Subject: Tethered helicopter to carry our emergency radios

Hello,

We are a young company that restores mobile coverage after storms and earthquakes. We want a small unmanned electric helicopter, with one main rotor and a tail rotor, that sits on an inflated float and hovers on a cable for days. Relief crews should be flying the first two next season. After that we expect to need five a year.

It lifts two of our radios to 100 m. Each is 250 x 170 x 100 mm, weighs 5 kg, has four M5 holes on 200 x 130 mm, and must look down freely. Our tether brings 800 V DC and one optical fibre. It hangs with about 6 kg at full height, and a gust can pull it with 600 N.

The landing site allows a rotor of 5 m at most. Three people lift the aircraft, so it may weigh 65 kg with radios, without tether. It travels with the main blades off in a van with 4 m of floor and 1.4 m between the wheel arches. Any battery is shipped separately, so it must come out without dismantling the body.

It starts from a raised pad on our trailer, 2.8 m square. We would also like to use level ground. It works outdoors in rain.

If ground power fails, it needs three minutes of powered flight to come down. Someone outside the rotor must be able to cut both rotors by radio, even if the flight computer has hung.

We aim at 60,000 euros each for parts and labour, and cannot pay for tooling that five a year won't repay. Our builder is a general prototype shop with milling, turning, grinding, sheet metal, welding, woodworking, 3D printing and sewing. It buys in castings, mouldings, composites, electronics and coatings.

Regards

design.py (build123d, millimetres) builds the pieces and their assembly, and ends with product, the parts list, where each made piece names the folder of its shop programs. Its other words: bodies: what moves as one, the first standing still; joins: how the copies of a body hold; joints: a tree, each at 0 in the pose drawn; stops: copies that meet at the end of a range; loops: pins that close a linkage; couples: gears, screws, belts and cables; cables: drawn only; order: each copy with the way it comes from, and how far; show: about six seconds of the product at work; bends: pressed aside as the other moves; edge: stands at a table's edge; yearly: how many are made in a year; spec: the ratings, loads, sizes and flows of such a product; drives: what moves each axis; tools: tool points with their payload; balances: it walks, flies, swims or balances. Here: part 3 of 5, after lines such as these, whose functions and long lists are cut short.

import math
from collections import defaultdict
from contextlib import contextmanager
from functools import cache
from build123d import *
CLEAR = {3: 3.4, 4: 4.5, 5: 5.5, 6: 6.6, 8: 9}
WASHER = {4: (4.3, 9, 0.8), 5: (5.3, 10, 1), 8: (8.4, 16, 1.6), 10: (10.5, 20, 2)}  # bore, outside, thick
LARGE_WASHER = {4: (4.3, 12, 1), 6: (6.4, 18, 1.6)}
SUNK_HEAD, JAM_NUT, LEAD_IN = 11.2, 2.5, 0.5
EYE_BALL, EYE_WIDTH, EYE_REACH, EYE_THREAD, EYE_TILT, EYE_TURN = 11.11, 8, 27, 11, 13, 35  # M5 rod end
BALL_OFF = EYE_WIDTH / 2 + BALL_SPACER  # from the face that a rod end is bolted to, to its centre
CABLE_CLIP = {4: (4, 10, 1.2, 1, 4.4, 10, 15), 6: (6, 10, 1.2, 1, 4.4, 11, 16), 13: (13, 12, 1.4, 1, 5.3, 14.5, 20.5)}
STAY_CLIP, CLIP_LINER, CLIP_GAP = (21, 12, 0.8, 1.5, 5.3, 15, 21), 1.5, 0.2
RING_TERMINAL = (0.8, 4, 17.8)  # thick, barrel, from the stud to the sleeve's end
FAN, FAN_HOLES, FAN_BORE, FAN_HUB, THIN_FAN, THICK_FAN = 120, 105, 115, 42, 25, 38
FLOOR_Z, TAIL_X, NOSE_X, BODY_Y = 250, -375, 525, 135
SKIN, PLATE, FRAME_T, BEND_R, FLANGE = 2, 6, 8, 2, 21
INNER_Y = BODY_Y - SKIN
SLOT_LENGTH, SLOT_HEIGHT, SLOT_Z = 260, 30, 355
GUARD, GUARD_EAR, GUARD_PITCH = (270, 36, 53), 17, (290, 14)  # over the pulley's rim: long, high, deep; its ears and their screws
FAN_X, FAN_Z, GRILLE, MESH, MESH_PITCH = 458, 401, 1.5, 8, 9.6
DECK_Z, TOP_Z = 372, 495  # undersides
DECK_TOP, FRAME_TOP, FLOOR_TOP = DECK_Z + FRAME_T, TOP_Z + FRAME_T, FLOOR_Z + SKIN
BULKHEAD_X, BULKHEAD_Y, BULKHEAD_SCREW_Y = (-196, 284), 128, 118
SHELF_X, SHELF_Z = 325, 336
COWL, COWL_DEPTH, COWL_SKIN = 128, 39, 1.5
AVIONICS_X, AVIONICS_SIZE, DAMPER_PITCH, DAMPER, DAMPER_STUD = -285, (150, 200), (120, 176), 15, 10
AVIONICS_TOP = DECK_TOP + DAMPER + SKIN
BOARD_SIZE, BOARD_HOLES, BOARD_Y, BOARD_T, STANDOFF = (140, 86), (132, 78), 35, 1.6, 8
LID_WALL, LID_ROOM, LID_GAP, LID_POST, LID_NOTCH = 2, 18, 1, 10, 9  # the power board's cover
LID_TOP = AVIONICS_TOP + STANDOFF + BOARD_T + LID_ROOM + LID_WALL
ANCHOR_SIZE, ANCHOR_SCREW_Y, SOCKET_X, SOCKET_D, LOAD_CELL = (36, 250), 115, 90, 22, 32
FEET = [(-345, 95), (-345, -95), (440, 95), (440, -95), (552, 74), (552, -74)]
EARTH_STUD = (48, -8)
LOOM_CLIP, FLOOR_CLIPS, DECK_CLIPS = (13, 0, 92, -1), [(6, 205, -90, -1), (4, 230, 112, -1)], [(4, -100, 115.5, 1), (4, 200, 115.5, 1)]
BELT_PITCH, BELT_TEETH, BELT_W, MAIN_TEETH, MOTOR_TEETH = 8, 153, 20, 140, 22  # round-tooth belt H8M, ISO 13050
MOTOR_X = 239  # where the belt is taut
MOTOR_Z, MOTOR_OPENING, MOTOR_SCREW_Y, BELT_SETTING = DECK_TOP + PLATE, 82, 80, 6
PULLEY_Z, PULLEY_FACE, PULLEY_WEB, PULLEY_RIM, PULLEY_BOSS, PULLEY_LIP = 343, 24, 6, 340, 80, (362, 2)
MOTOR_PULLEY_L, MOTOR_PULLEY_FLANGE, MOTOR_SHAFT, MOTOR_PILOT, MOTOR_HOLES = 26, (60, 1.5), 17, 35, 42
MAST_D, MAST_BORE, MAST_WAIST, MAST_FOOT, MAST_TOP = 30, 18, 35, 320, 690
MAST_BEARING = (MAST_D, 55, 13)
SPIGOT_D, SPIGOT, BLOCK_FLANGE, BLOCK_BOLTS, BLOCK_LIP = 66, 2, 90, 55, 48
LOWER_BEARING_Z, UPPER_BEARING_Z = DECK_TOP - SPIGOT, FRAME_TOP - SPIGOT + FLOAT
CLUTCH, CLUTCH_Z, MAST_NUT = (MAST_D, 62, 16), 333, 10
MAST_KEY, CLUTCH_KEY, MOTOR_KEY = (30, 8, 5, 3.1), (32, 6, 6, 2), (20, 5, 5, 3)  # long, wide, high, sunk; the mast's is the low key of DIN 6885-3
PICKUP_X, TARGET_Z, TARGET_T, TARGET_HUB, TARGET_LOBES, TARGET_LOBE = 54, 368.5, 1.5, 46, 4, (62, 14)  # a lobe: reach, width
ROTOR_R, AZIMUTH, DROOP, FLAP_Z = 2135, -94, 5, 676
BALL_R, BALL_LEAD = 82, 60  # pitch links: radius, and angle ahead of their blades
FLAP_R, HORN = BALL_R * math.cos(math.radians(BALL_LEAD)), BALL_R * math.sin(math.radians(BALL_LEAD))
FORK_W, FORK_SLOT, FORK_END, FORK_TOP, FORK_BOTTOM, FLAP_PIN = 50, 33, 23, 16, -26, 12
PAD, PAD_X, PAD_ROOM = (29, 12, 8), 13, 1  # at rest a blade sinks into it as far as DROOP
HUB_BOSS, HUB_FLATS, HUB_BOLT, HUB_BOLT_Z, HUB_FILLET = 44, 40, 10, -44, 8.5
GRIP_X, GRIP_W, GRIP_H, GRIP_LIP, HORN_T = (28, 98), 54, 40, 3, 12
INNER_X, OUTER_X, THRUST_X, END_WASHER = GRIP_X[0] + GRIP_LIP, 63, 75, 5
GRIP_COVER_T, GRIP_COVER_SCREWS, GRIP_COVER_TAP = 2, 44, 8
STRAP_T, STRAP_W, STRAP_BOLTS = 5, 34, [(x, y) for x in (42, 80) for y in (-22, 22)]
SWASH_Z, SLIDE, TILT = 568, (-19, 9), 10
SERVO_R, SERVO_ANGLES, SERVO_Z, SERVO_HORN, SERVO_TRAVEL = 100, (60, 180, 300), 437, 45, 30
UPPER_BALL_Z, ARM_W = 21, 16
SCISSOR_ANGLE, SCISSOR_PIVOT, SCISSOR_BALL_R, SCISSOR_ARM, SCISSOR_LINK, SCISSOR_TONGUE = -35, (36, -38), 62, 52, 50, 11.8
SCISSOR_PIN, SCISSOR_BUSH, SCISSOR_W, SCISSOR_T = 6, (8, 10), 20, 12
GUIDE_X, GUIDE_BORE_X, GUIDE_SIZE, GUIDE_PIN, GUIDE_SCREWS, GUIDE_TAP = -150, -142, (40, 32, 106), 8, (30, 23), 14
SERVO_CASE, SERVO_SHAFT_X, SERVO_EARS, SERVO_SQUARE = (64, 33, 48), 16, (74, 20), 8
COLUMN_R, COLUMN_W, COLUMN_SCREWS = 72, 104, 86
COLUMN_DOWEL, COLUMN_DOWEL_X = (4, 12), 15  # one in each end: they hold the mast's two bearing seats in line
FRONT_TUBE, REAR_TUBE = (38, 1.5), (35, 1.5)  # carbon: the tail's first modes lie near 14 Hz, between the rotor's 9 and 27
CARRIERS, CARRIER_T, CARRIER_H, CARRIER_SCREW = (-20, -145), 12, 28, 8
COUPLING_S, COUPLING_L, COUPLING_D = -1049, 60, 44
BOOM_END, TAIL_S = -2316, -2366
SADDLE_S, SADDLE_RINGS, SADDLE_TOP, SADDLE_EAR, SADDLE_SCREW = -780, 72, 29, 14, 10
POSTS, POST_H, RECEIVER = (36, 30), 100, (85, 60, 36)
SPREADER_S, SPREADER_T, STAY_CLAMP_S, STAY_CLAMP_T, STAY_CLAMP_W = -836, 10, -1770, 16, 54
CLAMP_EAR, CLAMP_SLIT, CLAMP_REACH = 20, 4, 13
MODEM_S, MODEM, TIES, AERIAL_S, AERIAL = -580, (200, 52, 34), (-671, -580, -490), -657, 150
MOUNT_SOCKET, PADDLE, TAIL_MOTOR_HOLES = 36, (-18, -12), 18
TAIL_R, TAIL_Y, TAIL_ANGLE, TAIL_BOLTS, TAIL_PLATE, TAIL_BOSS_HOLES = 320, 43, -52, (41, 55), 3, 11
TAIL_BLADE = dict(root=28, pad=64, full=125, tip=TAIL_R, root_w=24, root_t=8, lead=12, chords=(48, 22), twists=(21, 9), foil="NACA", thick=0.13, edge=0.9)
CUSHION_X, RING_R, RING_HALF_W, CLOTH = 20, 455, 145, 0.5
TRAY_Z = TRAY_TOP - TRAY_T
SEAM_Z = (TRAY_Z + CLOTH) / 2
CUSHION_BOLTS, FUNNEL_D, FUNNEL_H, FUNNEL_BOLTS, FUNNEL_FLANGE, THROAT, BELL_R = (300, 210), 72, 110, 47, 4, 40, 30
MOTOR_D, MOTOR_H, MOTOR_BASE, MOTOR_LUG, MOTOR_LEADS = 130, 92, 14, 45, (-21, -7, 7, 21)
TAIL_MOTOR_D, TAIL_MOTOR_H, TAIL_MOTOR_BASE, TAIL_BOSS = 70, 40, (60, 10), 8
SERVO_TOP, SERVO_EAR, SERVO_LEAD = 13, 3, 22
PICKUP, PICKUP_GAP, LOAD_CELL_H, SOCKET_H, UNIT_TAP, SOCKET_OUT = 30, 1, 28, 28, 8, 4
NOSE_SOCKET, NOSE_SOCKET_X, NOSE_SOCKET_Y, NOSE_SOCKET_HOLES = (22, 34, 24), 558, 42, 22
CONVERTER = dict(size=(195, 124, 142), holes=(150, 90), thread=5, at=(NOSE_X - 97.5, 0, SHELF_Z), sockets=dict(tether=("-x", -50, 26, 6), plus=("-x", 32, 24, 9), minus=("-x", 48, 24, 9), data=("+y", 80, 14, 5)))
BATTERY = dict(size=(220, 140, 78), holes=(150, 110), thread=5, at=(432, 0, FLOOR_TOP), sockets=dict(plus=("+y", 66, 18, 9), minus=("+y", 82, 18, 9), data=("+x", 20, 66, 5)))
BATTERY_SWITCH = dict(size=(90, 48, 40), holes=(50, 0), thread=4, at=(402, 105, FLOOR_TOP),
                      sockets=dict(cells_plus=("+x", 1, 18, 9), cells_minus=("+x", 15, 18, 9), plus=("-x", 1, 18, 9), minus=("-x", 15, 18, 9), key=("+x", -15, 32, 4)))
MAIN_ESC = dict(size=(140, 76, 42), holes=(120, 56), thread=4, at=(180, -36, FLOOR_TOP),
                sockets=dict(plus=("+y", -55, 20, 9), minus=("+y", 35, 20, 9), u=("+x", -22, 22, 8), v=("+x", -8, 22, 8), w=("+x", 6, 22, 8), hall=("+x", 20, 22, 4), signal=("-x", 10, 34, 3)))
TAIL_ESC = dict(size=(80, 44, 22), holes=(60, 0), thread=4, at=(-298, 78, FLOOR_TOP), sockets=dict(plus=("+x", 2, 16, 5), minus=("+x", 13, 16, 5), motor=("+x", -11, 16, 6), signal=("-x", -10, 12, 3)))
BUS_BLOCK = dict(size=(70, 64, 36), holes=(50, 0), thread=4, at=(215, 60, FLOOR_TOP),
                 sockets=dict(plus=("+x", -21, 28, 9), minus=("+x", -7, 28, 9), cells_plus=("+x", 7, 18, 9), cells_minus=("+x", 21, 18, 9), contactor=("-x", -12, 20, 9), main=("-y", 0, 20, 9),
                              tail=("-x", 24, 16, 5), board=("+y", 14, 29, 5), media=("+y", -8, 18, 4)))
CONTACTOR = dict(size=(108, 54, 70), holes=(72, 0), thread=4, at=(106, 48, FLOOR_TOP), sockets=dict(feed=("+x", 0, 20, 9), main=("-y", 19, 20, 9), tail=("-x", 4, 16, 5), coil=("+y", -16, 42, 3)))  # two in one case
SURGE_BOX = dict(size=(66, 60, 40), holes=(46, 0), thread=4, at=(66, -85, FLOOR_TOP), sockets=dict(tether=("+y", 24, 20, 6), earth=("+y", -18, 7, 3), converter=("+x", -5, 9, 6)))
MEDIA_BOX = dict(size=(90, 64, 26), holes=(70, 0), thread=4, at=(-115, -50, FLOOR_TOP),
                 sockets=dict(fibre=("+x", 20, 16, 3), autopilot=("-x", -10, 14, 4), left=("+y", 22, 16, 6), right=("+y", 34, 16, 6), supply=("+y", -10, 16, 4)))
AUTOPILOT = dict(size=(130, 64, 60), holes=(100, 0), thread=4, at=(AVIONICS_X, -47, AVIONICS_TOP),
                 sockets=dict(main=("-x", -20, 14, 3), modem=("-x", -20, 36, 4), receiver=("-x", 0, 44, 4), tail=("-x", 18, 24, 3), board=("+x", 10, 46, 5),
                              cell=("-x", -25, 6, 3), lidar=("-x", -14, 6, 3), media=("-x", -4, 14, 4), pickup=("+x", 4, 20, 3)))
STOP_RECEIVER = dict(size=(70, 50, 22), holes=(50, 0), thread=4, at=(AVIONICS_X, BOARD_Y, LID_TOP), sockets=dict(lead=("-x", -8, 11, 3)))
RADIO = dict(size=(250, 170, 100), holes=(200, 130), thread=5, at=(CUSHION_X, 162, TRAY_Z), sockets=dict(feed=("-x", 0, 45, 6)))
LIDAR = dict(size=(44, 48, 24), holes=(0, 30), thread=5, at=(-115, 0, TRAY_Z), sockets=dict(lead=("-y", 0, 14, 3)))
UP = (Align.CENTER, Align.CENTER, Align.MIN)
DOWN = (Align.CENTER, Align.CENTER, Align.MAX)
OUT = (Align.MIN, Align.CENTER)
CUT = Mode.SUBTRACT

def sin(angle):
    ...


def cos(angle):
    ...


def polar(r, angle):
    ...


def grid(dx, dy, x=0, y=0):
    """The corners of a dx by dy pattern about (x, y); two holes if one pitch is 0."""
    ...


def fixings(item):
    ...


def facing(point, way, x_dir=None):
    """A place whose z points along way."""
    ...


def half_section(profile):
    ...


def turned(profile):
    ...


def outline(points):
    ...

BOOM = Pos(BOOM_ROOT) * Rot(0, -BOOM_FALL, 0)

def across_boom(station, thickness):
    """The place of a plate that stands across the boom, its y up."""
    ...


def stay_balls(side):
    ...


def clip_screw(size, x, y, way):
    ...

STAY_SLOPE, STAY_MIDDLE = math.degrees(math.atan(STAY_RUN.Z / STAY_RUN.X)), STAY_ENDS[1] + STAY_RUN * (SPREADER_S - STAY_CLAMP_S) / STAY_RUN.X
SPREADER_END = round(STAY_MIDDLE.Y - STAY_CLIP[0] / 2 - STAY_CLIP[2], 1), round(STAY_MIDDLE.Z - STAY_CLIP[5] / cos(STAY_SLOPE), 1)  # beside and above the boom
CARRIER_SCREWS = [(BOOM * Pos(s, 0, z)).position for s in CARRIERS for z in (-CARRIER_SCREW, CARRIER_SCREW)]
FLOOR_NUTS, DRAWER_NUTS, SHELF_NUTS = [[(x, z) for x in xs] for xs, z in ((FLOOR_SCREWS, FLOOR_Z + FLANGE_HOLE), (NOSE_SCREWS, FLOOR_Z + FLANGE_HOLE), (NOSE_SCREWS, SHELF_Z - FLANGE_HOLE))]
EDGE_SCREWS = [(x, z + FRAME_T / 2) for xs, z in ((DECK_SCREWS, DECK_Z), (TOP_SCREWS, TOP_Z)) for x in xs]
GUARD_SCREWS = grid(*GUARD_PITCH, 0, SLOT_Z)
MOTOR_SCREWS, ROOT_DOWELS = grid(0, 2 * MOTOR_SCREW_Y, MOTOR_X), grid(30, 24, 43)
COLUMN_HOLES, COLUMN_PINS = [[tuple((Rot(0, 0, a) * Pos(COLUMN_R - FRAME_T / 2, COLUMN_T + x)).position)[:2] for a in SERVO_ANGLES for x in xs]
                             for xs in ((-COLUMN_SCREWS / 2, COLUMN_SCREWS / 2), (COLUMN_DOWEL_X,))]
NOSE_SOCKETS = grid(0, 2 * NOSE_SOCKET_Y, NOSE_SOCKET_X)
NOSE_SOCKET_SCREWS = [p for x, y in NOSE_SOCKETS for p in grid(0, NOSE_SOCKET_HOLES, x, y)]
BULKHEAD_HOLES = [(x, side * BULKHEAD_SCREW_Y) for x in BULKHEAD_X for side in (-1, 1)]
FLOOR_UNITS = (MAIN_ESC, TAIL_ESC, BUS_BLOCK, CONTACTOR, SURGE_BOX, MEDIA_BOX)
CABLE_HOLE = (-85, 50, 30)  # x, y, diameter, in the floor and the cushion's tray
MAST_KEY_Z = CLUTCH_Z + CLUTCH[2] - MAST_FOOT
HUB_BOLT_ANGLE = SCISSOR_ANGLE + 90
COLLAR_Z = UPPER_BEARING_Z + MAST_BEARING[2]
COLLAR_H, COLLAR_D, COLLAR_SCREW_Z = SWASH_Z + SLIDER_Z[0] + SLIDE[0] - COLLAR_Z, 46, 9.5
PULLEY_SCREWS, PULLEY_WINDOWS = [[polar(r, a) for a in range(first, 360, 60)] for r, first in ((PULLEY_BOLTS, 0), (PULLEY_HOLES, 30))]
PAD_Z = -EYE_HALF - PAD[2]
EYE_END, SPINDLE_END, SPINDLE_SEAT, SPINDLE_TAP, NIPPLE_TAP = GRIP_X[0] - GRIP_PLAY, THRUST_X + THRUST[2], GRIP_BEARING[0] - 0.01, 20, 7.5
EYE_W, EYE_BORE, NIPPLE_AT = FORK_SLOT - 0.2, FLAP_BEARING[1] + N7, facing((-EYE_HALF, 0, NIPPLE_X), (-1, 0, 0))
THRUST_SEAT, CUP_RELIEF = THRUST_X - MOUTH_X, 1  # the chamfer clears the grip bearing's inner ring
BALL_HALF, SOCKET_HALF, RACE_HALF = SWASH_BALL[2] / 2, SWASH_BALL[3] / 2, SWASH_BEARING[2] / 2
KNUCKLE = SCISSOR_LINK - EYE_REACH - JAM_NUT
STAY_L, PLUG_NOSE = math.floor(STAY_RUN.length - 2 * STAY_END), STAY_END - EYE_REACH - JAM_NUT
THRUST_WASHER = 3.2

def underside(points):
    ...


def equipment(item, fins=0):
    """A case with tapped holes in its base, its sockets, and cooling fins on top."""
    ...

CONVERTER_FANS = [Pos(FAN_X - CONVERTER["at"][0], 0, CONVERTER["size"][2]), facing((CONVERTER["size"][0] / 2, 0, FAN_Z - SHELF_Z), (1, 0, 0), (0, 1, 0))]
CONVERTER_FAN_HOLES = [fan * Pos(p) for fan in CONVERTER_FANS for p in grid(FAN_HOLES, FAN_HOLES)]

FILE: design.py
@cache
def make_converter():
    length, width, height = CONVERTER["size"]
    with BuildPart() as case:
        add(equipment(CONVERTER))
        with Locations(CONVERTER_FAN_HOLES):
            Cylinder(4 / 2, UNIT_TAP, align=DOWN, mode=CUT)
        with Locations((0, 0, FAN_Z - SHELF_Z + 14)), GridLocations(0, 12, 1, 7):
            Box(length, 8, 72, mode=CUT)  # air ways between the fins
        with Locations(CONVERTER_FANS[0]), GridLocations(0, 12, 1, 7):
            Box(80, 8, height / 2, align=DOWN, mode=CUT)
    return case.part


@cache
def make_battery():
    return equipment(BATTERY)


@cache
def make_battery_switch():
    return equipment(BATTERY_SWITCH, 5)


@cache
def make_stop_receiver():
    return equipment(STOP_RECEIVER)


@cache
def make_main_controller():
    return equipment(MAIN_ESC, 8)


@cache
def make_tail_controller():
    return equipment(TAIL_ESC, 5)


@cache
def make_bus_block():
    return equipment(BUS_BLOCK)


@cache
def make_contactor():
    return equipment(CONTACTOR)


@cache
def make_surge_box():
    return equipment(SURGE_BOX)


@cache
def make_media_converter():
    return equipment(MEDIA_BOX)


@cache
def make_flight_computer():
    return equipment(AUTOPILOT)


@cache
def make_radio():
    return equipment(RADIO, 12)


@cache
def make_height_sensor():
    with BuildPart() as sensor:
        add(equipment(LIDAR))
        with Locations([(x, y, LIDAR["size"][2]) for x, y in grid(0, 22)]):
            Cylinder(9, 2, align=DOWN, mode=CUT)  # its lenses
    return sensor.part


@cache
def make_nose_socket():
    with BuildPart() as socket:
        Box(*NOSE_SOCKET, align=UP)
        fillet(socket.edges().filter_by(Axis.Z), 4)
        with Locations(underside(grid(0, NOSE_SOCKET_HOLES))):
            Cylinder(4 / 2, UNIT_TAP + 3, align=DOWN, mode=CUT)
        with Locations((0, 0, NOSE_SOCKET[2])):
            Cylinder(12 / 2, 10, align=DOWN, mode=CUT)  # M12 x 1 circular connector
    return socket.part


@cache
def make_shorting_plug():
    return turned([(0, -8), (12, -8, 0.6), (12, 0), (19, 0, 0.6), (19, 14, 0.6), (16, 14), (15, 42, 3), (0, 42)])


@cache
def make_tether_socket():
    return turned([(0, -5), (16, -5), (16, -16), (SOCKET_D, -16, 0.6), (SOCKET_D, -3), (28, -3), (28, 0), (SOCKET_D, 0), (SOCKET_D, 10), (20, 10), (20, SOCKET_H + SKIN, 2), (0, SOCKET_H + SKIN)])


@cache
def make_load_cell():
    """Hangs below z = 0."""
    return turned([(0, -12), (8, -12), (8, 0), (LOAD_CELL, 0, 1), (LOAD_CELL, -LOAD_CELL_H, 1), (8, -LOAD_CELL_H), (8, 14 - LOAD_CELL_H), (0, 14 - LOAD_CELL_H)])


@cache
def make_pickup():
    return turned([(0, 0), (8, 0, 0.4), (8, PICKUP - 4), (6, PICKUP - 4), (6, PICKUP), (0, PICKUP)])


@cache
def make_receiver():
    with BuildPart() as receiver:
        Box(*RECEIVER, align=UP)
        fillet(receiver.edges().filter_by(Axis.Z), 6)
        fillet(receiver.edges().group_by(Axis.Z)[-1], 3)
        with Locations([(x, y, RECEIVER[2]) for x, y in grid(*POSTS)]):
            CounterBoreHole(CLEAR[5] / 2, 5, RECEIVER[2] - 4)
    return receiver.part


MODEM_BEVEL, SMA = 10, (6.35, 7)  # SMA socket, 1/4-36 UNS
AERIAL_SOCKETS = [facing((AERIAL_S - MODEM_S, side * (MODEM[1] - MODEM_BEVEL) / 2, MODEM_BEVEL / 2 - MODEM[2]), (0, side, -1)) for side in (-1, 1)]


def modem_section(grow=0):
    half, low, corner = MODEM[1] / 2 + grow, -MODEM[2] - grow, MODEM_BEVEL + 0.6 * grow
    return [(half, 0), (half, low + corner), (half - corner, low), (corner - half, low), (-half, low + corner), (-half, 0)]


@cache
def make_modem():
    """Hangs below z = 0."""
    with BuildPart() as modem:
        with BuildSketch(Plane.YZ):
            add(outline(modem_section()[::-1]))
        extrude(amount=MODEM[0] / 2, both=True)
        with Locations(AERIAL_SOCKETS):
            Cylinder(SMA[0] / 2, SMA[1], align=UP)
    return modem.part


@cache
def make_aerial():
    return turned([(SMA[0], 0), (9, 0), (9, 10), (8, 10), (8, 28, 0.6), (6, 30), (4.5, AERIAL, 1.2), (0, AERIAL), (0, SMA[1] + 0.5), (SMA[0], SMA[1] + 0.5)])


@cache
def make_cable_tie():
    """Drawn round the boom's axis, z, the modem under it and the receiver's cable on top."""
    def loop(grow):
        r, (x, y) = FRONT_TUBE[0] / 2 + grow, (MODEM[1] / 2 + grow, -FRONT_TUBE[0] / 2)
        touch = polar(r, math.degrees(math.atan2(y, x) + math.acos(r / math.hypot(x, y))))
        with BuildSketch() as hull:
            Circle(r)
            add(outline([(-touch[0], touch[1])] + [(u, v + y) for u, v in modem_section(grow)[::-1]] + [touch]))
            with Locations((0, FRONT_TUBE[0] / 2 + 2)):
                Circle(2 + grow)
            slant = math.degrees(math.asin((FRONT_TUBE[0] / 2 - 2) / (FRONT_TUBE[0] / 2 + 2)))
            low, high = Vector(polar(r, slant)), Vector(polar(2 + grow, slant)) + Vector(0, FRONT_TUBE[0] / 2 + 2)
            add(outline([low, high, (-high.X, high.Y), (-low.X, low.Y)]))
        return hull.sketch

    with BuildPart() as tie:
        extrude(loop(1.3), 2.4, both=True)
        with Locations((MODEM[1] / 2, -FRONT_TUBE[0] / 2 - 8)):
            Box(5.6, 8, 7.9, align=(Align.MIN, Align.CENTER, Align.CENTER))
        extrude(loop(0), 5, both=True, mode=CUT)
    return tie.part


def fan_frame(depth):
    """Air leaves between the struts, at z = 0."""
    with BuildPart() as frame:
        with BuildSketch():
            RectangleRounded(FAN, FAN, 6)
            Circle(FAN_BORE / 2, mode=CUT)
            with Locations(grid(FAN_HOLES, FAN_HOLES)):
                Circle(CLEAR[4] / 2, mode=CUT)
        extrude(amount=depth)
        with BuildSketch():
            Circle(FAN_HUB / 2)
            with PolarLocations(0, 2, 45, 180):
                Rectangle(FAN_BORE + 2, 4)
        extrude(amount=3.4)
        revolve(half_section([(0, 3), (12, 3), (12, depth - 10), (20, depth - 10), (20, depth - 6), (0, depth - 6)]), Axis.Z)  # the motor's core
    return frame.part


def fan_rotor(depth):
    low, high = 3.8, depth - 1
    with BuildPart() as vane:
        for r, lean in ((FAN_HUB / 2 - 6, 50), (FAN_BORE / 2, 32)):
            with BuildSketch(Plane((r, 0, (low + high) / 2), (0, cos(lean), sin(lean)), (1, 0, 0))):
                Rectangle(min(high - low - 2, 22) / sin(lean), 1.4)
        loft()
        Cylinder(FAN_BORE / 2 - 1.5, depth, align=UP, mode=Mode.INTERSECT)
    with BuildPart() as rotor:
        with PolarLocations(0, 7):
            add(vane.part)
        revolve(half_section([(0, low), (FAN_HUB, low), (FAN_HUB, high, 1.5), (0, high)]), Axis.Z)
        revolve(half_section([(0, 3), (12.1, 3), (12.1, depth - 10.1), (20.1, depth - 10.1), (20.1, depth - 5.9), (0, depth - 5.9)]), Axis.Z, mode=CUT)
    return rotor.part


@cache
def make_side_fan_frame():
    return fan_frame(THIN_FAN)


@cache
def make_side_fan_rotor():
    return fan_rotor(THIN_FAN)


@cache
def make_converter_fan_frame():
    return fan_frame(THICK_FAN)


@cache
def make_converter_fan_rotor():
    return fan_rotor(THICK_FAN)


MOTOR_END = PULLEY_Z + 0.2 - MOTOR_Z


@cache
def make_main_motor_base():
    with BuildPart() as base:
        revolve(half_section([(0, -3), (MOTOR_PILOT - 0.05, -3, LEAD_IN), (MOTOR_PILOT - 0.05, 0), (76, 0, 1), (76, MOTOR_BASE, 1), (44, MOTOR_BASE), (44, MOTOR_H - 10), (0, MOTOR_H - 10)]), Axis.Z)
        Box(MOTOR_LUG, 56, MOTOR_BASE, align=(Align.MIN, Align.CENTER, Align.MIN))  # where the leads leave
        Hole(MOTOR_SHAFT / 2 + 0.04)
        with Locations(underside(grid(MOTOR_HOLES, MOTOR_HOLES))):
            Cylinder(6 / 2, 12, align=DOWN, mode=CUT)
    return base.part


@cache
def make_main_motor_winding():
    with BuildPart() as winding:
        with BuildSketch(Plane.XY.offset(MOTOR_BASE + 6)):
            Circle(32)
            with PolarLocations(28, 18):
                RectangleRounded(MOTOR_D / 2 - 35, 10, 4, align=OUT)
            Circle(44 / 2, mode=CUT)
        extrude(amount=MOTOR_H - MOTOR_BASE - 15)
    return winding.part


@cache
def make_main_motor_bell():
    shoulder = PULLEY_Z + MOTOR_PULLEY_L - MOTOR_Z
    with BuildPart() as bell:
        revolve(half_section([(0, MOTOR_END + 20), (8, MOTOR_END + 20), (8, MOTOR_END), (MOTOR_SHAFT, MOTOR_END, LEAD_IN), (MOTOR_SHAFT, shoulder), (23, shoulder), (23, -3.1), (MOTOR_SHAFT, -3.1), (MOTOR_SHAFT, MOTOR_H - 9.9), (34, MOTOR_H - 9.9),
                              (34, MOTOR_H - 6), (MOTOR_D - 12, MOTOR_H - 6), (MOTOR_D - 12, MOTOR_BASE + 4), (MOTOR_D, MOTOR_BASE + 4, 1), (MOTOR_D, MOTOR_H, 3), (0, MOTOR_H)]), Axis.Z)
        with Locations((0, 0, MOTOR_H)), PolarLocations(39, 6):
            Cylinder(16, 6, align=DOWN, mode=CUT)  # cooling windows
        with BuildSketch(Plane.YZ.offset(MOTOR_SHAFT / 2 - MOTOR_KEY[3])):
            with Locations((0, shoulder - MOTOR_PULLEY_L / 2)):
                SlotOverall(*MOTOR_KEY[:2], rotation=90)
        extrude(amount=MOTOR_KEY[2], mode=CUT)
    return bell.part


@cache
def make_tail_motor_base():
    across, high = TAIL_MOTOR_BASE
    with BuildPart() as base:
        revolve(half_section([(0, 0), (across, 0, 1), (across, high), (across - 2, high), (across - 2, TAIL_MOTOR_H - 5), (10.08, TAIL_MOTOR_H - 5), (10.08, 14), (14, 14), (14, 11), (0, 11)]), Axis.Z)
        with Locations(underside(grid(TAIL_MOTOR_HOLES, TAIL_MOTOR_HOLES))):
            Cylinder(4 / 2, UNIT_TAP, align=DOWN, mode=CUT)
    return base.part


TAIL_BOSS_TOP = TAIL_MOTOR_H + TAIL_BOSS
TAIL_BOSS_SPOTS = [Pos(*polar(TAIL_BOSS_HOLES, a), TAIL_BOSS_TOP) for a in (60, 180, 300)]


@cache
def make_tail_motor_bell():
    top, pilot = TAIL_MOTOR_H, TAIL_BOSS_TOP + TAIL_BLADE["root_t"] + 2 * TAIL_PLATE
    with BuildPart() as bell:
        revolve(half_section([(0, 11.1), (13.8, 11.1), (13.8, 13.9), (10, 13.9), (10, top - 4.9), (TAIL_MOTOR_D - 10, top - 4.9), (TAIL_MOTOR_D - 10, TAIL_MOTOR_BASE[1] + 1), (TAIL_MOTOR_D, TAIL_MOTOR_BASE[1] + 1, 0.6),
                              (TAIL_MOTOR_D, top, 3), (30, top), (30, TAIL_BOSS_TOP), (10, TAIL_BOSS_TOP), (10, pilot, 1), (0, pilot)]), Axis.Z)
        with Locations(TAIL_BOSS_SPOTS):
            Cylinder(4 / 2, UNIT_TAP + 1, align=DOWN, mode=CUT)
        with Locations((0, 0, top)), PolarLocations(23, 6):
            Cylinder(6, 4.9, align=DOWN, mode=CUT)  # cooling windows
    return bell.part


@cache
def make_servo_case():
    """About its shaft, the underside of its ears on z = 0."""
    with BuildPart() as case:
        with BuildSketch(Plane.XY.offset(SERVO_TOP)):
            with Locations((SERVO_SHAFT_X, 0)):
                RectangleRounded(*SERVO_CASE[:2], 3)
        extrude(amount=-SERVO_CASE[2])
        with BuildSketch():
            with Locations((SERVO_SHAFT_X, 0)):
                RectangleRounded(SERVO_EARS[0] + 10, SERVO_CASE[1], 3)
                with Locations(grid(*SERVO_EARS)):
                    Circle(CLEAR[4] / 2, mode=CUT)
        extrude(amount=SERVO_EAR)
        revolve(half_section([(0, -1), (18.1, -1), (18.1, 3), (14.08, 3), (14.08, SERVO_TOP), (0, SERVO_TOP)]), Axis.Z, mode=CUT)
    return case.part


HORN_Z = SERVO_R - BALL_OFF - PLATE - COLUMN_R


@cache
def make_servo_shaft():
    with BuildPart() as shaft:
        revolve(half_section([(0, -0.95), (18, -0.95), (18, 2.95), (14, 2.95), (14, HORN_Z), (0, HORN_Z)]), Axis.Z)
        with Locations((0, 0, HORN_Z)):
            Box(SERVO_SQUARE - 0.02, SERVO_SQUARE - 0.02, PLATE - 0.2, align=UP)
        with Locations((0, 0, HORN_Z + PLATE)):
            Cylinder(4 / 2, UNIT_TAP + 3, align=DOWN, mode=CUT)
    return shaft.part


@cache
def make_ring_bladder():
    """Filled, and flattened a little under the tray."""
    middle = SEAM_Z + 1
    with BuildPart() as bladder:
        with BuildSketch(Plane.XZ):
            for wall, mode in ((0, Mode.ADD), (CLOTH, CUT)):
                with BuildSketch(mode=mode):
                    with Locations((RING_R, middle)):
                        Ellipse(RING_HALF_W - wall, middle - CLOTH - wall)
                    Rectangle(4 * RING_R, 2 * (TRAY_Z - wall), mode=Mode.INTERSECT)
        revolve(axis=Axis.Z)
        with Locations(facing((RING_HALF_W - RING_R - 0.3, 0, middle + 22), (1, 0, 0)) * Pos(0, 0, -2.4)):
            Cylinder(9, 18, align=UP)  # its valve, in the well
    return bladder.part


# ================================================================ where each copy stands, and the order of assembly
places, bodies, joins, order = defaultdict(list), defaultdict(list), [], []
steps = [order]  # the steps of the groups that are being built
ABOVE, BELOW, AHEAD, BEHIND = Vector(0, 0, 1), Vector(0, 0, -1), Vector(1, 0, 0), Vector(-1, 0, 0)
FLIP = Rot(180, 0, 0)


def way_of(spot, way=ABOVE):
    return (spot * Pos(way)).position - spot.position


def place(piece, spot, body="frame"):
    places[piece].append(spot)
    bodies[body].append(f"{piece}-{len(places[piece])}")
    return bodies[body][-1]


def step(copies, way, travel, **more):
    steps[-1].append({"put": copies, "from": way, "travel": travel, **more})


def put(piece, spot, body="frame", way=ABOVE, travel=60, **fast):
    """One copy, which comes from way in its own coordinates; fast names its joins."""
    copy = place(piece, spot, body)
    step([copy], way_of(spot, way), travel)
    joins.extend([copy, other, kind] for kind, other in fast.items())
    return copy


def put_all(piece, spots, body="frame", travel=30, **fast):
    """Copies that all come along their own z, in one step."""
    copies = [place(piece, spot, body) for spot in spots]
    step(copies, way_of(spots[0]), travel)
    joins.extend([copy, other, kind] for kind, other in fast.items() for copy in copies)
    return copies

def screws(kind, d, length, spots, body="frame"):
    return put_all(f"{kind} screw M{d}x{length}", spots, body, length + 2)


def unit(parts, spot, way=ABOVE, travel=60):
    """The parts (piece, body) of a bought unit, which go in together."""
    copies = [place(piece, spot, body) for piece, body in parts]
    step(copies, way_of(spot, way), travel)
    return copies


def bearing(name, spot, inner, outer, way=ABOVE, travel=60):
    return unit([(f"{name} inner", inner), (f"{name} outer", outer)], spot, way, travel)


@contextmanager
def group(name, *moves):
    """What is built aside; the moves lead from its place outward."""
    steps.append([])
    yield
    order.append({"group": name, "steps": steps.pop()})
    steps[-1].append({"put": [f"@{name}"], "path": moves})


def level(points, z, way=ABOVE):
    return [facing((x, y, z), way, AHEAD) for x, y in points]


def on_side(points, side, y, way=1):
    return [facing((x, side * y, z), (0, side * way, 0), AHEAD) for x, z in points]


def rod_end(ball_spot, toward, body, ball_body):
    along, bolt = (toward - ball_spot.position).normalized(), way_of(ball_spot)
    eye = facing(ball_spot.position, bolt - along * bolt.dot(along), along)
    put("Jam nut", eye * facing((EYE_REACH, 0, 0), AHEAD), body, BELOW, 14)
    step([place("Rod end", eye, body), place("Rod end ball", ball_spot, ball_body)], -along, 14)


def link(body, length, lower, upper, lower_body, upper_body):
    along = (upper.position - lower.position).normalized()
    put(f"Threaded rod M5x{length}", facing((lower.position + upper.position + along * length) / 2, along), body)
    rod_end(lower, upper.position, body, lower_body)
    rod_end(upper, lower.position, body, upper_body)


def ball_spacer(ball_spot, body):
    put("Ball spacer", ball_spot * Pos(0, 0, -BALL_OFF), body, travel=6)


def ball_screw(ball_spot, body, length=20):
    screws("Cap", 5, length, [ball_spot * Pos(0, 0, EYE_WIDTH / 2)], body)


def necked_screw(ball_spot, body):
    """With a second spacer under its head."""
    head = ball_spot * Pos(0, 0, BALL_OFF)
    put("Ball spacer", head * FLIP, body, BELOW, 6)
    screws("Cap", 5, 25, [head], body)


def clinched(pan, nuts):
    for side in (-1, 1):
        put_all("Clinch nut M4", on_side(nuts, side, INNER_Y - SKIN, -1), travel=6, press=pan)


def cable_clip(clip, z, d):
    """Gives the place on top of its washer."""
    size, x, y, way = clip
    put(f"Cable clip {size}", facing((x, y, z), ABOVE, (0, way, 0)), travel=25)
    legs = Pos(*clip_screw(*clip), z + 2 * CABLE_CLIP[size][2] + CLIP_GAP)
    put(f"Washer M{d}", legs, travel=20)
    return legs * Pos(0, 0, WASHER[d][2])


def fitted(piece, item, thick, length, kind="Button"):
    """A bought unit that stands on a sheet and is screwed from below it."""
    put(piece, Pos(item["at"]), travel=90)
    screws(kind, item["thread"], length, level(fixings(item), item["at"][2] - thick, BELOW))


ROTOR = Rot(0, 0, AZIMUTH)
HEAD, SWASH = Pos(0, 0, FLAP_Z) * ROTOR, Pos(0, 0, SWASH_Z)
ARMS = [HEAD * Rot(0, 0, a) * Pos(FLAP_R, 0, 0) * Rot(0, DROOP, 0) for a in (0, 120, 240)]
HORN_BALLS = [arm * facing((0, HORN, 0), BEHIND) for arm in ARMS]
PITCH_BALLS = [SWASH * ROTOR * Rot(0, 0, BALL_LEAD + a) * facing((BALL_R, 0, UPPER_BALL_Z), AHEAD) for a in (0, 120, 240)]
SERVO_BALLS = [Rot(0, 0, a) * facing((SERVO_R, 0, SERVO_Z), AHEAD) for a in SERVO_ANGLES]
SWASH_BALLS = [Pos(0, 0, SWASH_Z - SERVO_Z) * spot for spot in SERVO_BALLS]
SERVOS = [Rot(0, 0, a) * facing((COLUMN_R, -SERVO_HORN, SERVO_Z), AHEAD, (0, 1, 0)) for a in SERVO_ANGLES]
GUIDE_AT = facing((GUIDE_BORE_X, 0, SWASH_Z), BEHIND)
MAIN_MOTOR, MAST_AT = Pos(MOTOR_X, 0, MOTOR_Z), Pos(0, 0, MAST_FOOT) * ROTOR * Rot(0, 0, HUB_BOLT_ANGLE)
TAIL_MOTOR = BOOM * facing((TAIL_S, PADDLE[1], 0), (0, 1, 0), AHEAD)
TAIL = BOOM * facing((TAIL_S, TAIL_Y, 0), (0, -1, 0), AHEAD) * Rot(0, 0, TAIL_ANGLE)
PICKUP_AT = Pos(PICKUP_X, 0, TARGET_Z + TARGET_T + PICKUP_GAP)
EARTH_AT = facing((*EARTH_STUD, FLOOR_TOP + JAM_NUT), ABOVE, (0, -1, 0))
BOARD_AT, CUSHION = Pos(AVIONICS_X, BOARD_Y, AVIONICS_TOP + STANDOFF), Pos(CUSHION_X, 0, 0)
FANS = {"right fan": facing((FAN_X, -INNER_Y, FAN_Z), (0, 1, 0), AHEAD), "left fan": facing((FAN_X, INNER_Y, FAN_Z), (0, -1, 0), AHEAD),
        "top fan": Pos(CONVERTER["at"]) * CONVERTER_FANS[0], "nose fan": Pos(CONVERTER["at"]) * CONVERTER_FANS[1]}

# ---------------------------------------------------------------- floor, with the electrics on it
floor = put("Floor pan", Pos(0, 0, FLOOR_Z))
clinched(floor, FLOOR_NUTS)
put_all("Clinch nut M6", level(grid(*CUSHION_BOLTS, CUSHION_X), FLOOR_TOP), press=floor)
put("Grommet", Pos(*CABLE_HOLE[:2], FLOOR_Z), travel=12, snap=floor)
put("Anchor plate", Pos(0, 0, FLOOR_TOP))
screws("Button", 5, 10, level(grid(0, 2 * ANCHOR_SCREW_Y), FLOOR_Z, BELOW))
put("Load cell", Pos(0, 0, FLOOR_Z), way=BELOW)
screws("Cap", 8, 20, [Pos(0, 0, FLOOR_TOP + FRAME_T)])
put("Eye bolt", Pos(0, 0, FLOOR_Z - LOAD_CELL_H) * FLIP * Rot(0, 0, 90))
put("Tether socket", Pos(SOCKET_X, 0, FLOOR_Z), way=BELOW)
put("Socket nut", Pos(SOCKET_X, 0, FLOOR_TOP) * Rot(0, 0, 30))
for name, item in zip(("Main controller", "Tail controller", "Bus block", "Contactor", "Surge box", "Media converter"), FLOOR_UNITS):
    fitted(name, item, SKIN, 10)
screws("Button", 5, 16, level([EARTH_STUD], FLOOR_Z, BELOW))
put("Jam nut", Pos(*EARTH_STUD, FLOOR_TOP) * Rot(0, 0, 30), travel=16)
put("Ring terminal", EARTH_AT, travel=16)
put("Washer M5", EARTH_AT * Pos(0, 0, RING_TERMINAL[0]), travel=16)
put("Lock nut M5", EARTH_AT * Pos(0, 0, RING_TERMINAL[0] + WASHER[5][2]), travel=16)
screws("Button", 5, 10, [cable_clip(LOOM_CLIP, FLOOR_TOP + FRAME_T, 5)])
for clip in FLOOR_CLIPS:
    screws("Button", 4, 12, level([clip_screw(*clip)], FLOOR_Z, BELOW))
    put("Lock nut M4", cable_clip(clip, FLOOR_TOP, 4), travel=12)
for x in BULKHEAD_X:
    put("Bulkhead", facing((x - FRAME_T / 2, 0, (FLOOR_TOP + DECK_Z) / 2), AHEAD, (0, 1, 0)), way=(0, 1, 0), travel=130)
screws("Button", 4, 10, level(BULKHEAD_HOLES, FLOOR_Z, BELOW))
for spot in FEET[:2]:
    put("Foot", Pos(*spot, FLOOR_Z), way=BELOW, travel=20, glue=floor)

# ---------------------------------------------------------------- drive tower
with group("drive tower", ABOVE * 150):
    put("Deck", Pos(0, 0, DECK_Z))
    with group("mast", ABOVE * 70):
        mast = put("Mast", MAST_AT, "rotor")
        lift = [bearing("Lift bearing", Pos(0, 0, LOWER_BEARING_Z + k * MAST_BEARING[2]), "rotor", "frame", BELOW, 95) for k in (1, 0)]
        block = put("Lower bearing block", Pos(0, 0, LOWER_BEARING_Z), travel=320)
        joins += [join for inner, outer in lift for join in ([inner, mast, "press"], [outer, block, "press"])]
    screws("Cap", 5, 12, level(grid(BLOCK_BOLTS, BLOCK_BOLTS), DECK_TOP + PLATE))
    put("Pickup", PICKUP_AT)
    put("Pickup nut", Pos(PICKUP_X, 0, DECK_TOP) * Rot(0, 0, 30))
    for k, servo in enumerate(SERVOS, 1):
        with group(f"servo column {k}", ABOVE * 130):
            column = put("Servo column", servo * Pos(SERVO_SHAFT_X, 0, -FRAME_T))
            for z, way in ((DECK_TOP, BELOW), (TOP_Z, ABOVE)):
                put("Dowel {}x{}".format(*COLUMN_DOWEL), Pos(*COLUMN_PINS[k - 1], z - COLUMN_DOWEL[1] / 2), way=way, travel=10, press=column)
            unit([("Servo case", "frame"), ("Servo shaft", f"servo {k}")], servo)
            screws("Button", 4, 10, [servo * Pos(*p, SERVO_EAR) for p in grid(*SERVO_EARS, SERVO_SHAFT_X)])
            put("Servo horn", servo * Pos(0, 0, HORN_Z), f"servo {k}")
            put("Large washer M4", servo * Pos(0, 0, HORN_Z + PLATE), f"servo {k}")
            screws("Button", 4, 10, [servo * Pos(0, 0, HORN_Z + PLATE + LARGE_WASHER[4][2])], f"servo {k}")
    screws("Button", 4, 16, level(COLUMN_HOLES, DECK_Z, BELOW))
    for piece, z in (("Mast spacer", TARGET_Z + TARGET_T), ("Target wheel", TARGET_Z), ("Wheel spacer", CLUTCH_Z + 2 * CLUTCH[2])):
        put(piece, Pos(0, 0, z), "rotor", BELOW)
    put("Mast key", MAST_AT * facing((MAST_D / 2 - MAST_KEY[3], 0, MAST_KEY_Z), AHEAD, ABOVE), "rotor", travel=10)
    with group("main pulley", BELOW * 60):
        pulley_hub = put("Pulley hub", Pos(0, 0, CLUTCH_Z), "rotor")
        for k in (1, 0):
            put("Sprag clutch", MAST_AT * Pos(0, 0, CLUTCH_Z + k * CLUTCH[2] - MAST_FOOT), "rotor", BELOW, press=pulley_hub)
        put("Clutch key", facing((CLUTCH[1] / 2 - CLUTCH_KEY[3], 0, CLUTCH_Z + CLUTCH[2]), AHEAD, BELOW), "rotor", AHEAD, 35, glue=pulley_hub)  # retaining compound
        put("Main pulley", Pos(0, 0, PULLEY_Z), "rotor")
        put_all("Large washer M6", level(PULLEY_SCREWS, PULLEY_Z + PULLEY_WEB), "rotor")
        screws("Cap", 6, 16, level(PULLEY_SCREWS, PULLEY_Z + PULLEY_WEB + LARGE_WASHER[6][2]), "rotor")
    put("Mast nut", Pos(0, 0, CLUTCH_Z - MAST_NUT), "rotor", BELOW, 20)
    put("Top frame", Pos(0, 0, TOP_Z), travel=200)
    screws("Button", 4, 16, level(COLUMN_HOLES, FRAME_TOP))
    inner, outer = bearing("Mast bearing", Pos(0, 0, UPPER_BEARING_Z), "rotor", "frame", travel=200)
    joins.append([inner, mast, "press"])
    put("Upper bearing block", Pos(0, 0, FRAME_TOP - SPIGOT), travel=200)
    screws("Cap", 5, 12, level(grid(BLOCK_BOLTS, BLOCK_BOLTS), FRAME_TOP + PLATE))
    collar = Pos(0, 0, COLLAR_Z) * ROTOR
    put("Mast collar", collar, "rotor", travel=190)
    for a in (0, 120):
        screws("Set", 5, 8, [collar * facing((*polar(COLLAR_D / 2, a), COLLAR_SCREW_Z), (*polar(1, a), 0))], "rotor")
    with group("motor", ABOVE * 190):
        put("Motor plate", Pos(MOTOR_X, 0, DECK_TOP))
        clocked = Rot(0, 0, 180 / MOTOR_TEETH)
        step([place("Main motor base", MAIN_MOTOR), place("Main motor winding", MAIN_MOTOR), place("Main motor bell", MAIN_MOTOR * clocked, "motor")], ABOVE, 60)
        screws("Button", 6, 16, level(grid(MOTOR_HOLES, MOTOR_HOLES, MOTOR_X), DECK_TOP, BELOW))
        pulley = Pos(MOTOR_X, 0, PULLEY_Z) * clocked
        put("Motor key", pulley * facing((MOTOR_SHAFT / 2 - MOTOR_KEY[3], 0, MOTOR_PULLEY_L / 2), AHEAD, ABOVE), "motor", travel=10)
        put("Motor pulley", pulley, "motor", BELOW, 35)
        put("End washer", pulley * FLIP, "motor")
        screws("Cap", 8, 20, [pulley * FLIP * Pos(0, 0, END_WASHER)], "motor")
    steps[-1].append({"put": [place("Belt", Pos(0, 0, PULLEY_Z + PULLEY_LIP[1] + 1))], "in_place": "wound"})  # slipped on with the motor slid aft
    put_all("Washer M8", level(MOTOR_SCREWS, MOTOR_Z))
    screws("Cap", 8, 16, level(MOTOR_SCREWS, MOTOR_Z + WASHER[8][2]))
    for clip in DECK_CLIPS:
        screws("Button", 4, 10, [cable_clip(clip, DECK_TOP, 4)])

    dampers = grid(*DAMPER_PITCH, AVIONICS_X)
    put_all("Damper", level(dampers, DECK_TOP))
    with group("avionics", ABOVE * 50):
        put("Avionics tray", Pos(AVIONICS_X, 0, AVIONICS_TOP - SKIN))
        fitted("Flight computer", AUTOPILOT, SKIN, 10)
        standoffs = grid(*BOARD_HOLES, AVIONICS_X, BOARD_Y)
        put_all("Board standoff", level(standoffs, AVIONICS_TOP))
        screws("Button", 3, 5, level(standoffs, AVIONICS_TOP - SKIN, BELOW))
    put_all("Washer M4", level(dampers, AVIONICS_TOP))
    put_all("Lock nut M4", level(dampers, AVIONICS_TOP + WASHER[4][2]), travel=12)
    put("Power board", BOARD_AT)
    with group("board cover", ABOVE * 50):
        put("Board cover", BOARD_AT * Pos(0, 0, BOARD_T))
        fitted("Stop receiver", STOP_RECEIVER, LID_WALL, 10)
    screws("Button", 3, 25, level(standoffs, LID_TOP))
screws("Button", 4, 16, level(BULKHEAD_HOLES, DECK_TOP))

# ---------------------------------------------------------------- swashplate and servo links
with group("swashplate", ABOVE * 170):
    upper_ring = put("Upper swash ring", SWASH * ROTOR, "upper ring")
    socket, swash_ball = unit([("Swash socket", "upper ring"), ("Swash ball", "slider")], SWASH, BELOW, 40)
    joins.append([socket, upper_ring, "press"])
    put("Socket clip", SWASH * Pos(0, 0, -SOCKET_HALF) * FLIP, "upper ring", travel=20, snap=upper_ring)
    slider = put("Slider", SWASH, "slider", BELOW, press=swash_ball)
    put("Slider clip", SWASH * Pos(0, 0, BALL_HALF), "slider", travel=20, snap=slider)
    with group("lower ring", BELOW * 40):
        lower_ring = put("Lower swash ring", SWASH, "lower ring")
        inner, outer = bearing("Swash bearing", SWASH * Pos(0, 0, -RACE_HALF), "upper ring", "lower ring", travel=25)
        joins += [[inner, upper_ring, "press"], [outer, lower_ring, "press"]]
        put("Lower ring clip", SWASH * Pos(0, 0, RACE_HALF), "lower ring", travel=15, snap=lower_ring)
    put("Upper ring clip", SWASH * Pos(0, 0, -RACE_HALF) * FLIP, "upper ring", travel=20, snap=upper_ring)
for k, (low, high) in enumerate(zip(SERVO_BALLS, SWASH_BALLS), 1):
    ball_spacer(low, f"servo {k}")
    ball_spacer(high, "lower ring")
    with group(f"servo link {k}", way_of(low) * 2, ABOVE * 145):
        link(f"servo link {k}", 95, low, high, f"servo {k}", "lower ring")
    ball_screw(low, f"servo {k}", 16)
    if SERVO_ANGLES[k - 1] != 180:  # the guide pin holds the rear link
        ball_screw(high, "lower ring")


# ---------------------------------------------------------------- hub, scissor and grips
def pinned(piece, spot, width, nut, body):
    put(piece, spot * Pos(0, 0, -width / 2), body, travel=width + 18)
    put(nut, spot * FLIP * Pos(0, 0, width / 2), body, travel=18)


hub = put("Hub", HEAD, "rotor", travel=90)
pinned("Hub bolt", HEAD * Rot(0, 0, HUB_BOLT_ANGLE) * facing((0, 0, HUB_BOLT_Z), AHEAD), HUB_FLATS, "Lock nut M8", "rotor")
put_all("Droop pad", [HEAD * Rot(0, 0, a) * Pos(FLAP_R + PAD_X, 0, PAD_Z) for a in (0, 120, 240)], "rotor", 45, glue=hub)

SCISSOR = HEAD * Rot(0, 0, SCISSOR_ANGLE)
reach = Vector(SCISSOR_BALL_R - SCISSOR_PIVOT[0], 0, SWASH_Z + UPPER_BALL_Z - FLAP_Z - SCISSOR_PIVOT[1])
knee = math.degrees(math.acos((SCISSOR_ARM**2 + reach.length**2 - SCISSOR_LINK**2) / (2 * SCISSOR_ARM * reach.length)))
SCISSOR_TOP = SCISSOR * Pos(SCISSOR_PIVOT[0], 0, SCISSOR_PIVOT[1]) * Rot(0, math.degrees(math.atan2(-reach.Z, reach.X)) - knee, 0)
SCISSOR_BALL = SCISSOR * facing(Vector(SCISSOR_PIVOT[0], 0, SCISSOR_PIVOT[1]) + reach, (0, 1, 0))
elbow = (SCISSOR_TOP * Pos(SCISSOR_ARM, 0, 0)).position
SCISSOR_ELBOW = facing(elbow, way_of(SCISSOR_BALL), SCISSOR_BALL.position - elbow)
SCISSOR_HINGE = SCISSOR_TOP * facing((0, 0, 0), (0, 1, 0))
put("Scissor bush", SCISSOR_HINGE * Pos(0, 0, -SCISSOR_BUSH[1] / 2), "rotor", travel=14, press=hub)
ball_spacer(SCISSOR_BALL, "upper ring")
with group("scissor", way_of(SCISSOR, AHEAD) * 50):
    knuckle = put("Scissor knuckle", SCISSOR_ELBOW, "scissor link")
    put("Scissor bush", SCISSOR_ELBOW * Pos(0, 0, -SCISSOR_BUSH[1] / 2), "scissor link", travel=14, press=knuckle)
    put("Threaded rod M5x20", SCISSOR_ELBOW * facing((KNUCKLE + 11, 0, 0), AHEAD), "scissor link", travel=14)
    rod_end(SCISSOR_BALL, elbow, "scissor link", "upper ring")
    put("Scissor arm", SCISSOR_TOP, "scissor arm", BEHIND, 25)
    pinned("Scissor pin", SCISSOR_ELBOW, SCISSOR_W, "Lock nut M5", "scissor arm")
pinned("Scissor pin", SCISSOR_HINGE, SCISSOR_W, "Lock nut M5", "scissor arm")
ball_screw(SCISSOR_BALL, "upper ring")

for k, arm in enumerate(ARMS, 1):
    with group(f"spindle {k}", way_of(arm) * 40):
        spindle = put("Spindle", arm * Rot(0, 90, 0), f"spindle {k}")
        for side in (-1, 1):
            spot = arm * facing((0, side * EYE_W / 2, 0), (0, -side, 0))
            inner, outer = place("Flap bearing inner", spot * Pos(0, 0, (EYE_W - FORK_SLOT) / 2), "rotor"), place("Flap bearing outer", spot, f"spindle {k}")
            step([inner, outer], -way_of(spot), 20)
            joins.append([outer, spindle, "press"])
        put("Grease nipple", arm * Rot(0, 90, 0) * NIPPLE_AT, f"spindle {k}", travel=10)
    pinned("Flap pin", arm * facing((0, 0, 0), (0, -1, 0)), FORK_W, "Lock nut M10", "rotor")
for k, (arm, horn_ball, ring_ball) in enumerate(zip(ARMS, HORN_BALLS, PITCH_BALLS), 1):
    flap, grip = f"spindle {k}", f"grip {k}"
    station = lambda x: arm * Rot(0, 90, 0) * Pos(0, 0, x)
    ball_spacer(ring_ball, "upper ring")
    with group(grip, way_of(arm, AHEAD) * 80):
        housing = put("Grip housing", arm, grip)
        for x, way in ((INNER_X, BELOW), (OUTER_X, ABOVE)):
            joins.append([bearing("Grip bearing", station(x), flap, grip, way, 40)[1], housing, "press"])
        ball_spacer(horn_ball, grip)
        with group(f"pitch link {k}", way_of(horn_ball) * 20):
            link(f"pitch link {k}", 50, ring_ball, horn_ball, "upper ring", grip)
        necked_screw(horn_ball, grip)
    necked_screw(ring_ball, "upper ring")
    put("Thrust cup", station(THRUST_X - THRUST_SEAT), grip, travel=30)
    step([place("Thrust housing washer", station(THRUST_X), grip), place("Thrust shaft washer", station(SPINDLE_END - THRUST_WASHER), flap)], way_of(arm, AHEAD), 30)
    put("End washer", station(SPINDLE_END), flap, travel=20)
    screws("Cap", 8, 20, [station(SPINDLE_END + END_WASHER)], flap)
    cover = arm * facing((GRIP_X[1], 0, 0), AHEAD, (0, 1, 0))
    put("Grip cover", cover, grip, travel=20)
    screws("Button", 4, 8, [cover * Pos(*p, GRIP_COVER_T) for p in grid(GRIP_COVER_SCREWS, 0)], grip)
    for turn in (Rot(0, 0, 0), FLIP):
        step([place("Strap", arm * turn * Pos(0, 0, GRIP_H / 2), grip)], way_of(arm, AHEAD), 80)
    screws("Cap", 5, 60, [arm * Pos(*p, GRIP_H / 2 + STRAP_T) for p in STRAP_BOLTS], grip)
    put_all("Lock nut M5", [arm * FLIP * Pos(*p, GRIP_H / 2 + STRAP_T) for p in STRAP_BOLTS], grip, 14)
put("Swash guide", Pos(GUIDE_X, 0, FRAME_TOP), travel=20)
screws("Button", 4, 20, level(grid(*GUIDE_SCREWS, GUIDE_X), TOP_Z, BELOW))
step([place("Guide ball", GUIDE_AT, "guide ball")], ABOVE, 50)
put("Guide pin", SWASH_BALLS[1] * Pos(0, 0, EYE_WIDTH / 2), "lower ring")

# ---------------------------------------------------------------- side plates and nose
for side, fan in ((-1, "right fan"), (1, "left fan")):
    with group(f"side {fan.split()[0]}", Vector(0, side * 70, 0)):
        plate = put("Side plate", facing((0, side * (BODY_Y - SKIN / 2) + SKIN / 2, 0), (0, -1, 0), AHEAD))
        put_all("Clinch nut M4", on_side(GUARD_SCREWS, side, INNER_Y, -1), travel=6, press=plate)
        put("Pulley guard", facing((0, side * (BODY_Y + GUARD[2]), SLOT_Z), (0, -side, 0), AHEAD), way=BELOW)
        screws("Button", 4, 8, on_side(GUARD_SCREWS, side, BODY_Y + COWL_SKIN))
        unit([("Side fan frame", "frame"), ("Side fan rotor", fan)], FANS[fan])
        put("Fan grille", FANS[fan] * FLIP * Pos(0, 0, SKIN))
        put("Fan grille", FANS[fan] * Pos(0, 0, THIN_FAN))
        screws("Button", 4, 40, [FANS[fan] * FLIP * Pos(*p, SKIN + GRILLE) for p in grid(FAN_HOLES, FAN_HOLES)])
        put_all("Lock nut M4", [FANS[fan] * Pos(*p, THIN_FAN + GRILLE) for p in grid(FAN_HOLES, FAN_HOLES)], travel=14)
    screws("Button", 4, 8, on_side(FLOOR_NUTS, side, BODY_Y))
    screws("Button", 4, 10, on_side(EDGE_SCREWS, side, BODY_Y))
with group("converter", AHEAD * 260):
    clinched(put("Nose shelf", Pos(0, 0, SHELF_Z) * FLIP), SHELF_NUTS)
    fitted("Converter", CONVERTER, SKIN, 10)
    for fan, cover, spot in (("top fan", "Fan grille", Pos(0, 0, THICK_FAN)), ("nose fan", "Nose cowl", Pos(0, 0, THICK_FAN + COWL_SKIN) * FLIP)):
        unit([("Converter fan frame", "frame"), ("Converter fan rotor", fan)], FANS[fan])
        step([place(cover, FANS[fan] * spot)], way_of(FANS[fan]), 50)
        screws("Button", 4, 45, [FANS[fan] * Pos(*p, THICK_FAN + GRILLE) for p in grid(FAN_HOLES, FAN_HOLES)])
with group("battery", AHEAD * 280):
    drawer = put("Battery tray", Pos(0, 0, FLOOR_Z))
    clinched(drawer, DRAWER_NUTS)
    put("Battery", Pos(BATTERY["at"]), travel=90)
    put_all("Washer M5", level(fixings(BATTERY), FLOOR_Z, BELOW))
    screws("Button", 5, 12, level(fixings(BATTERY), FLOOR_Z - WASHER[5][2], BELOW))
    fitted("Battery switch", BATTERY_SWITCH, SKIN, 10)
    put_all("Nose socket", level(NOSE_SOCKETS, FLOOR_TOP))
    screws("Button", 4, 10, level(NOSE_SOCKET_SCREWS, FLOOR_Z, BELOW))
    put_all("Shorting plug", level(NOSE_SOCKETS, FLOOR_TOP + NOSE_SOCKET[2]))
    for spot in FEET[2:]:
        put("Foot", Pos(*spot, FLOOR_Z), way=BELOW, travel=20, glue=drawer)
for side in (-1, 1):
    screws("Button", 4, 8, on_side(SHELF_NUTS + DRAWER_NUTS, side, BODY_Y))


# ---------------------------------------------------------------- tail
def on_boom(station):
    return BOOM * facing((station, 0, 0), AHEAD, (0, 1, 0))


def boom_clamp(piece, station, thickness, tube, ears, way, travel, gripped):
    spot = across_boom(station, thickness)
    put(piece, spot, way=way, travel=travel, clamp=gripped)
    screws("Cap", 4, 20, [spot * facing((-CLAMP_EAR / 2, ears * (tube[0] / 2 + CLAMP_REACH), thickness / 2), BEHIND)])


MODEM_AT, SADDLE = BOOM * Pos(MODEM_S, 0, -FRONT_TUBE[0] / 2), BOOM * Pos(SADDLE_S, 0, 0)
with group("boom", way_of(BOOM, BEHIND) * 190):
    front = put("Front boom", BOOM)
    for s in CARRIERS[::-1]:
        boom_clamp("Boom carrier", s, CARRIER_T, FRONT_TUBE, 1, ABOVE, 10 - s, front)
    put("Boom bung", on_boom(0), travel=15, press=front)
    saddle = put("Receiver saddle", SADDLE, way=BEHIND, travel=330, clamp=front)
    ears = [SADDLE * facing((x, 0, -FRONT_TUBE[0] / 2 - SADDLE_SCREW), (0, -1, 0)) for x, _ in grid(SADDLE_RINGS, 0)]
    screws("Button", 4, 20, [ear * Pos(0, 0, SADDLE_EAR / 2) for ear in ears])
    put_all("Lock nut M4", [ear * FLIP * Pos(0, 0, SADDLE_EAR / 2) for ear in ears], travel=10)
    posts = [SADDLE * Pos(*p, SADDLE_TOP) for p in grid(*POSTS)]
    put_all("Insert", posts, travel=12, press=saddle)  # melted in with a hot iron
    put_all("Receiver post", posts, travel=12)
    put("Receiver", SADDLE * Pos(0, 0, SADDLE_TOP + POST_H))
    put_all("Cap screw M5x12", [post * Pos(0, 0, POST_H + 4) for post in posts], travel=50)
    boom_clamp("Spreader", SPREADER_S, SPREADER_T, FRONT_TUBE, -1, BELOW, 230, front)
    modem = put("Modem", MODEM_AT, way=BELOW)
    for s in TIES:
        tie = place("Cable tie", on_boom(s) * Rot(0, 180, 0))
        steps[-1].append({"put": [tie], "in_place": "tied"})
        joins += [[tie, front, "tie"], [tie, modem, "tie"]]
    for spot in AERIAL_SOCKETS:
        put("Aerial", MODEM_AT * spot, travel=12)
    coupling = put("Boom coupling", on_boom(COUPLING_S), way=BELOW, travel=40, glue=front)  # the tubes are bonded with epoxy and have no holes
    rear = put("Rear boom", BOOM * Pos(COUPLING_S, 0, 0), way=BEHIND, travel=40, glue=coupling)
    boom_clamp("Stay clamp", STAY_CLAMP_S, STAY_CLAMP_T, REAR_TUBE, -1, BELOW, 570, rear)
    put("Tail mount", on_boom(TAIL_S), way=BELOW, travel=45, glue=rear)
    step([place("Tail motor base", TAIL_MOTOR), place("Tail motor bell", TAIL_MOTOR * Rot(0, 0, -TAIL_ANGLE), "tail rotor")], (0, 1, 0), 50)
    screws("Button", 4, 12, [TAIL_MOTOR * FLIP * Pos(*p, PADDLE[1] - PADDLE[0]) for p in grid(TAIL_MOTOR_HOLES, TAIL_MOTOR_HOLES)])
    half = TAIL_BLADE["root_t"] / 2
    blade_bolts = [TAIL * Pos(*polar(r, a)) for a in (0, 120, 240) for r in TAIL_BOLTS]
    put("Tail hub plate", TAIL * Pos(0, 0, half), "tail rotor", BELOW, 30)
    screws("Button", 4, 10, [TAIL * Pos(*polar(TAIL_BOSS_HOLES, a), half) * FLIP for a in (60, 180, 300)], "tail rotor")
    screws("Button", 4, 20, [bolt * Pos(0, 0, half + TAIL_PLATE) for bolt in blade_bolts], "tail rotor")
    for a in (0, 120, 240):
        put("Tail blade", TAIL * Rot(0, 0, a), "tail rotor", BELOW, 30)
    put("Tail hub plate", TAIL * Pos(0, 0, -half - TAIL_PLATE), "tail rotor", BELOW, 20)
    put_all("Lock nut M4", [bolt * FLIP * Pos(0, 0, half + TAIL_PLATE) for bolt in blade_bolts], "tail rotor", 10)
for side in (-1, 1):
    screws("Button", 4, 10, on_side([(p.X, p.Z) for p in CARRIER_SCREWS], side, BODY_Y))
for side, name in ((-1, "right"), (1, "left")):
    root, end = stay_balls(side)
    ends, along = (facing(root, ABOVE), facing(end, (0, side, 0))), (end - root).normalized()
    for spot in ends:
        ball_spacer(spot, "frame")
    with group(f"{name} stay", ABOVE * 40):
        start = facing((root + end - along * STAY_L) / 2, along)
        tube = put("Stay", start)
        clip = BOOM * facing((SPREADER_S, side * SPREADER_END[0], SPREADER_END[1]), (0, side, 0), (sin(STAY_SLOPE), 0, -cos(STAY_SLOPE)))
        band, liner = [place(f"Stay clip {piece}", clip * Pos(-STAY_CLIP[5], 0, 0)) for piece in ("band", "liner")]
        step([band, liner], along, STAY_L / 2 + 60)
        joins.append([liner, tube, "clamp"])
        for plug, spot, other in ((start, ends[0], end), (start * Pos(0, 0, STAY_L) * FLIP, ends[1], root)):
            put("Stay plug", plug, way=BELOW, travel=30, glue=tube)
            put("Threaded rod M5x20", plug * FLIP * Pos(0, 0, PLUG_NOSE + 11), travel=14)
            rod_end(spot, other, "frame", "frame")
    for spot in ends:
        ball_screw(spot, "frame")
    legs = clip * Pos(0, 0, 2 * STAY_CLIP[2] + CLIP_GAP)
    put("Washer M5", legs, travel=10)
    screws("Button", 5, 12, [legs * Pos(0, 0, WASHER[5][2])])

# ---------------------------------------------------------------- cushion
RADIOS = [Pos(RADIO["at"][0], side * RADIO["at"][1], TRAY_Z) * FLIP for side in (-1, 1)]
LIDAR_AT = Pos(LIDAR["at"]) * FLIP
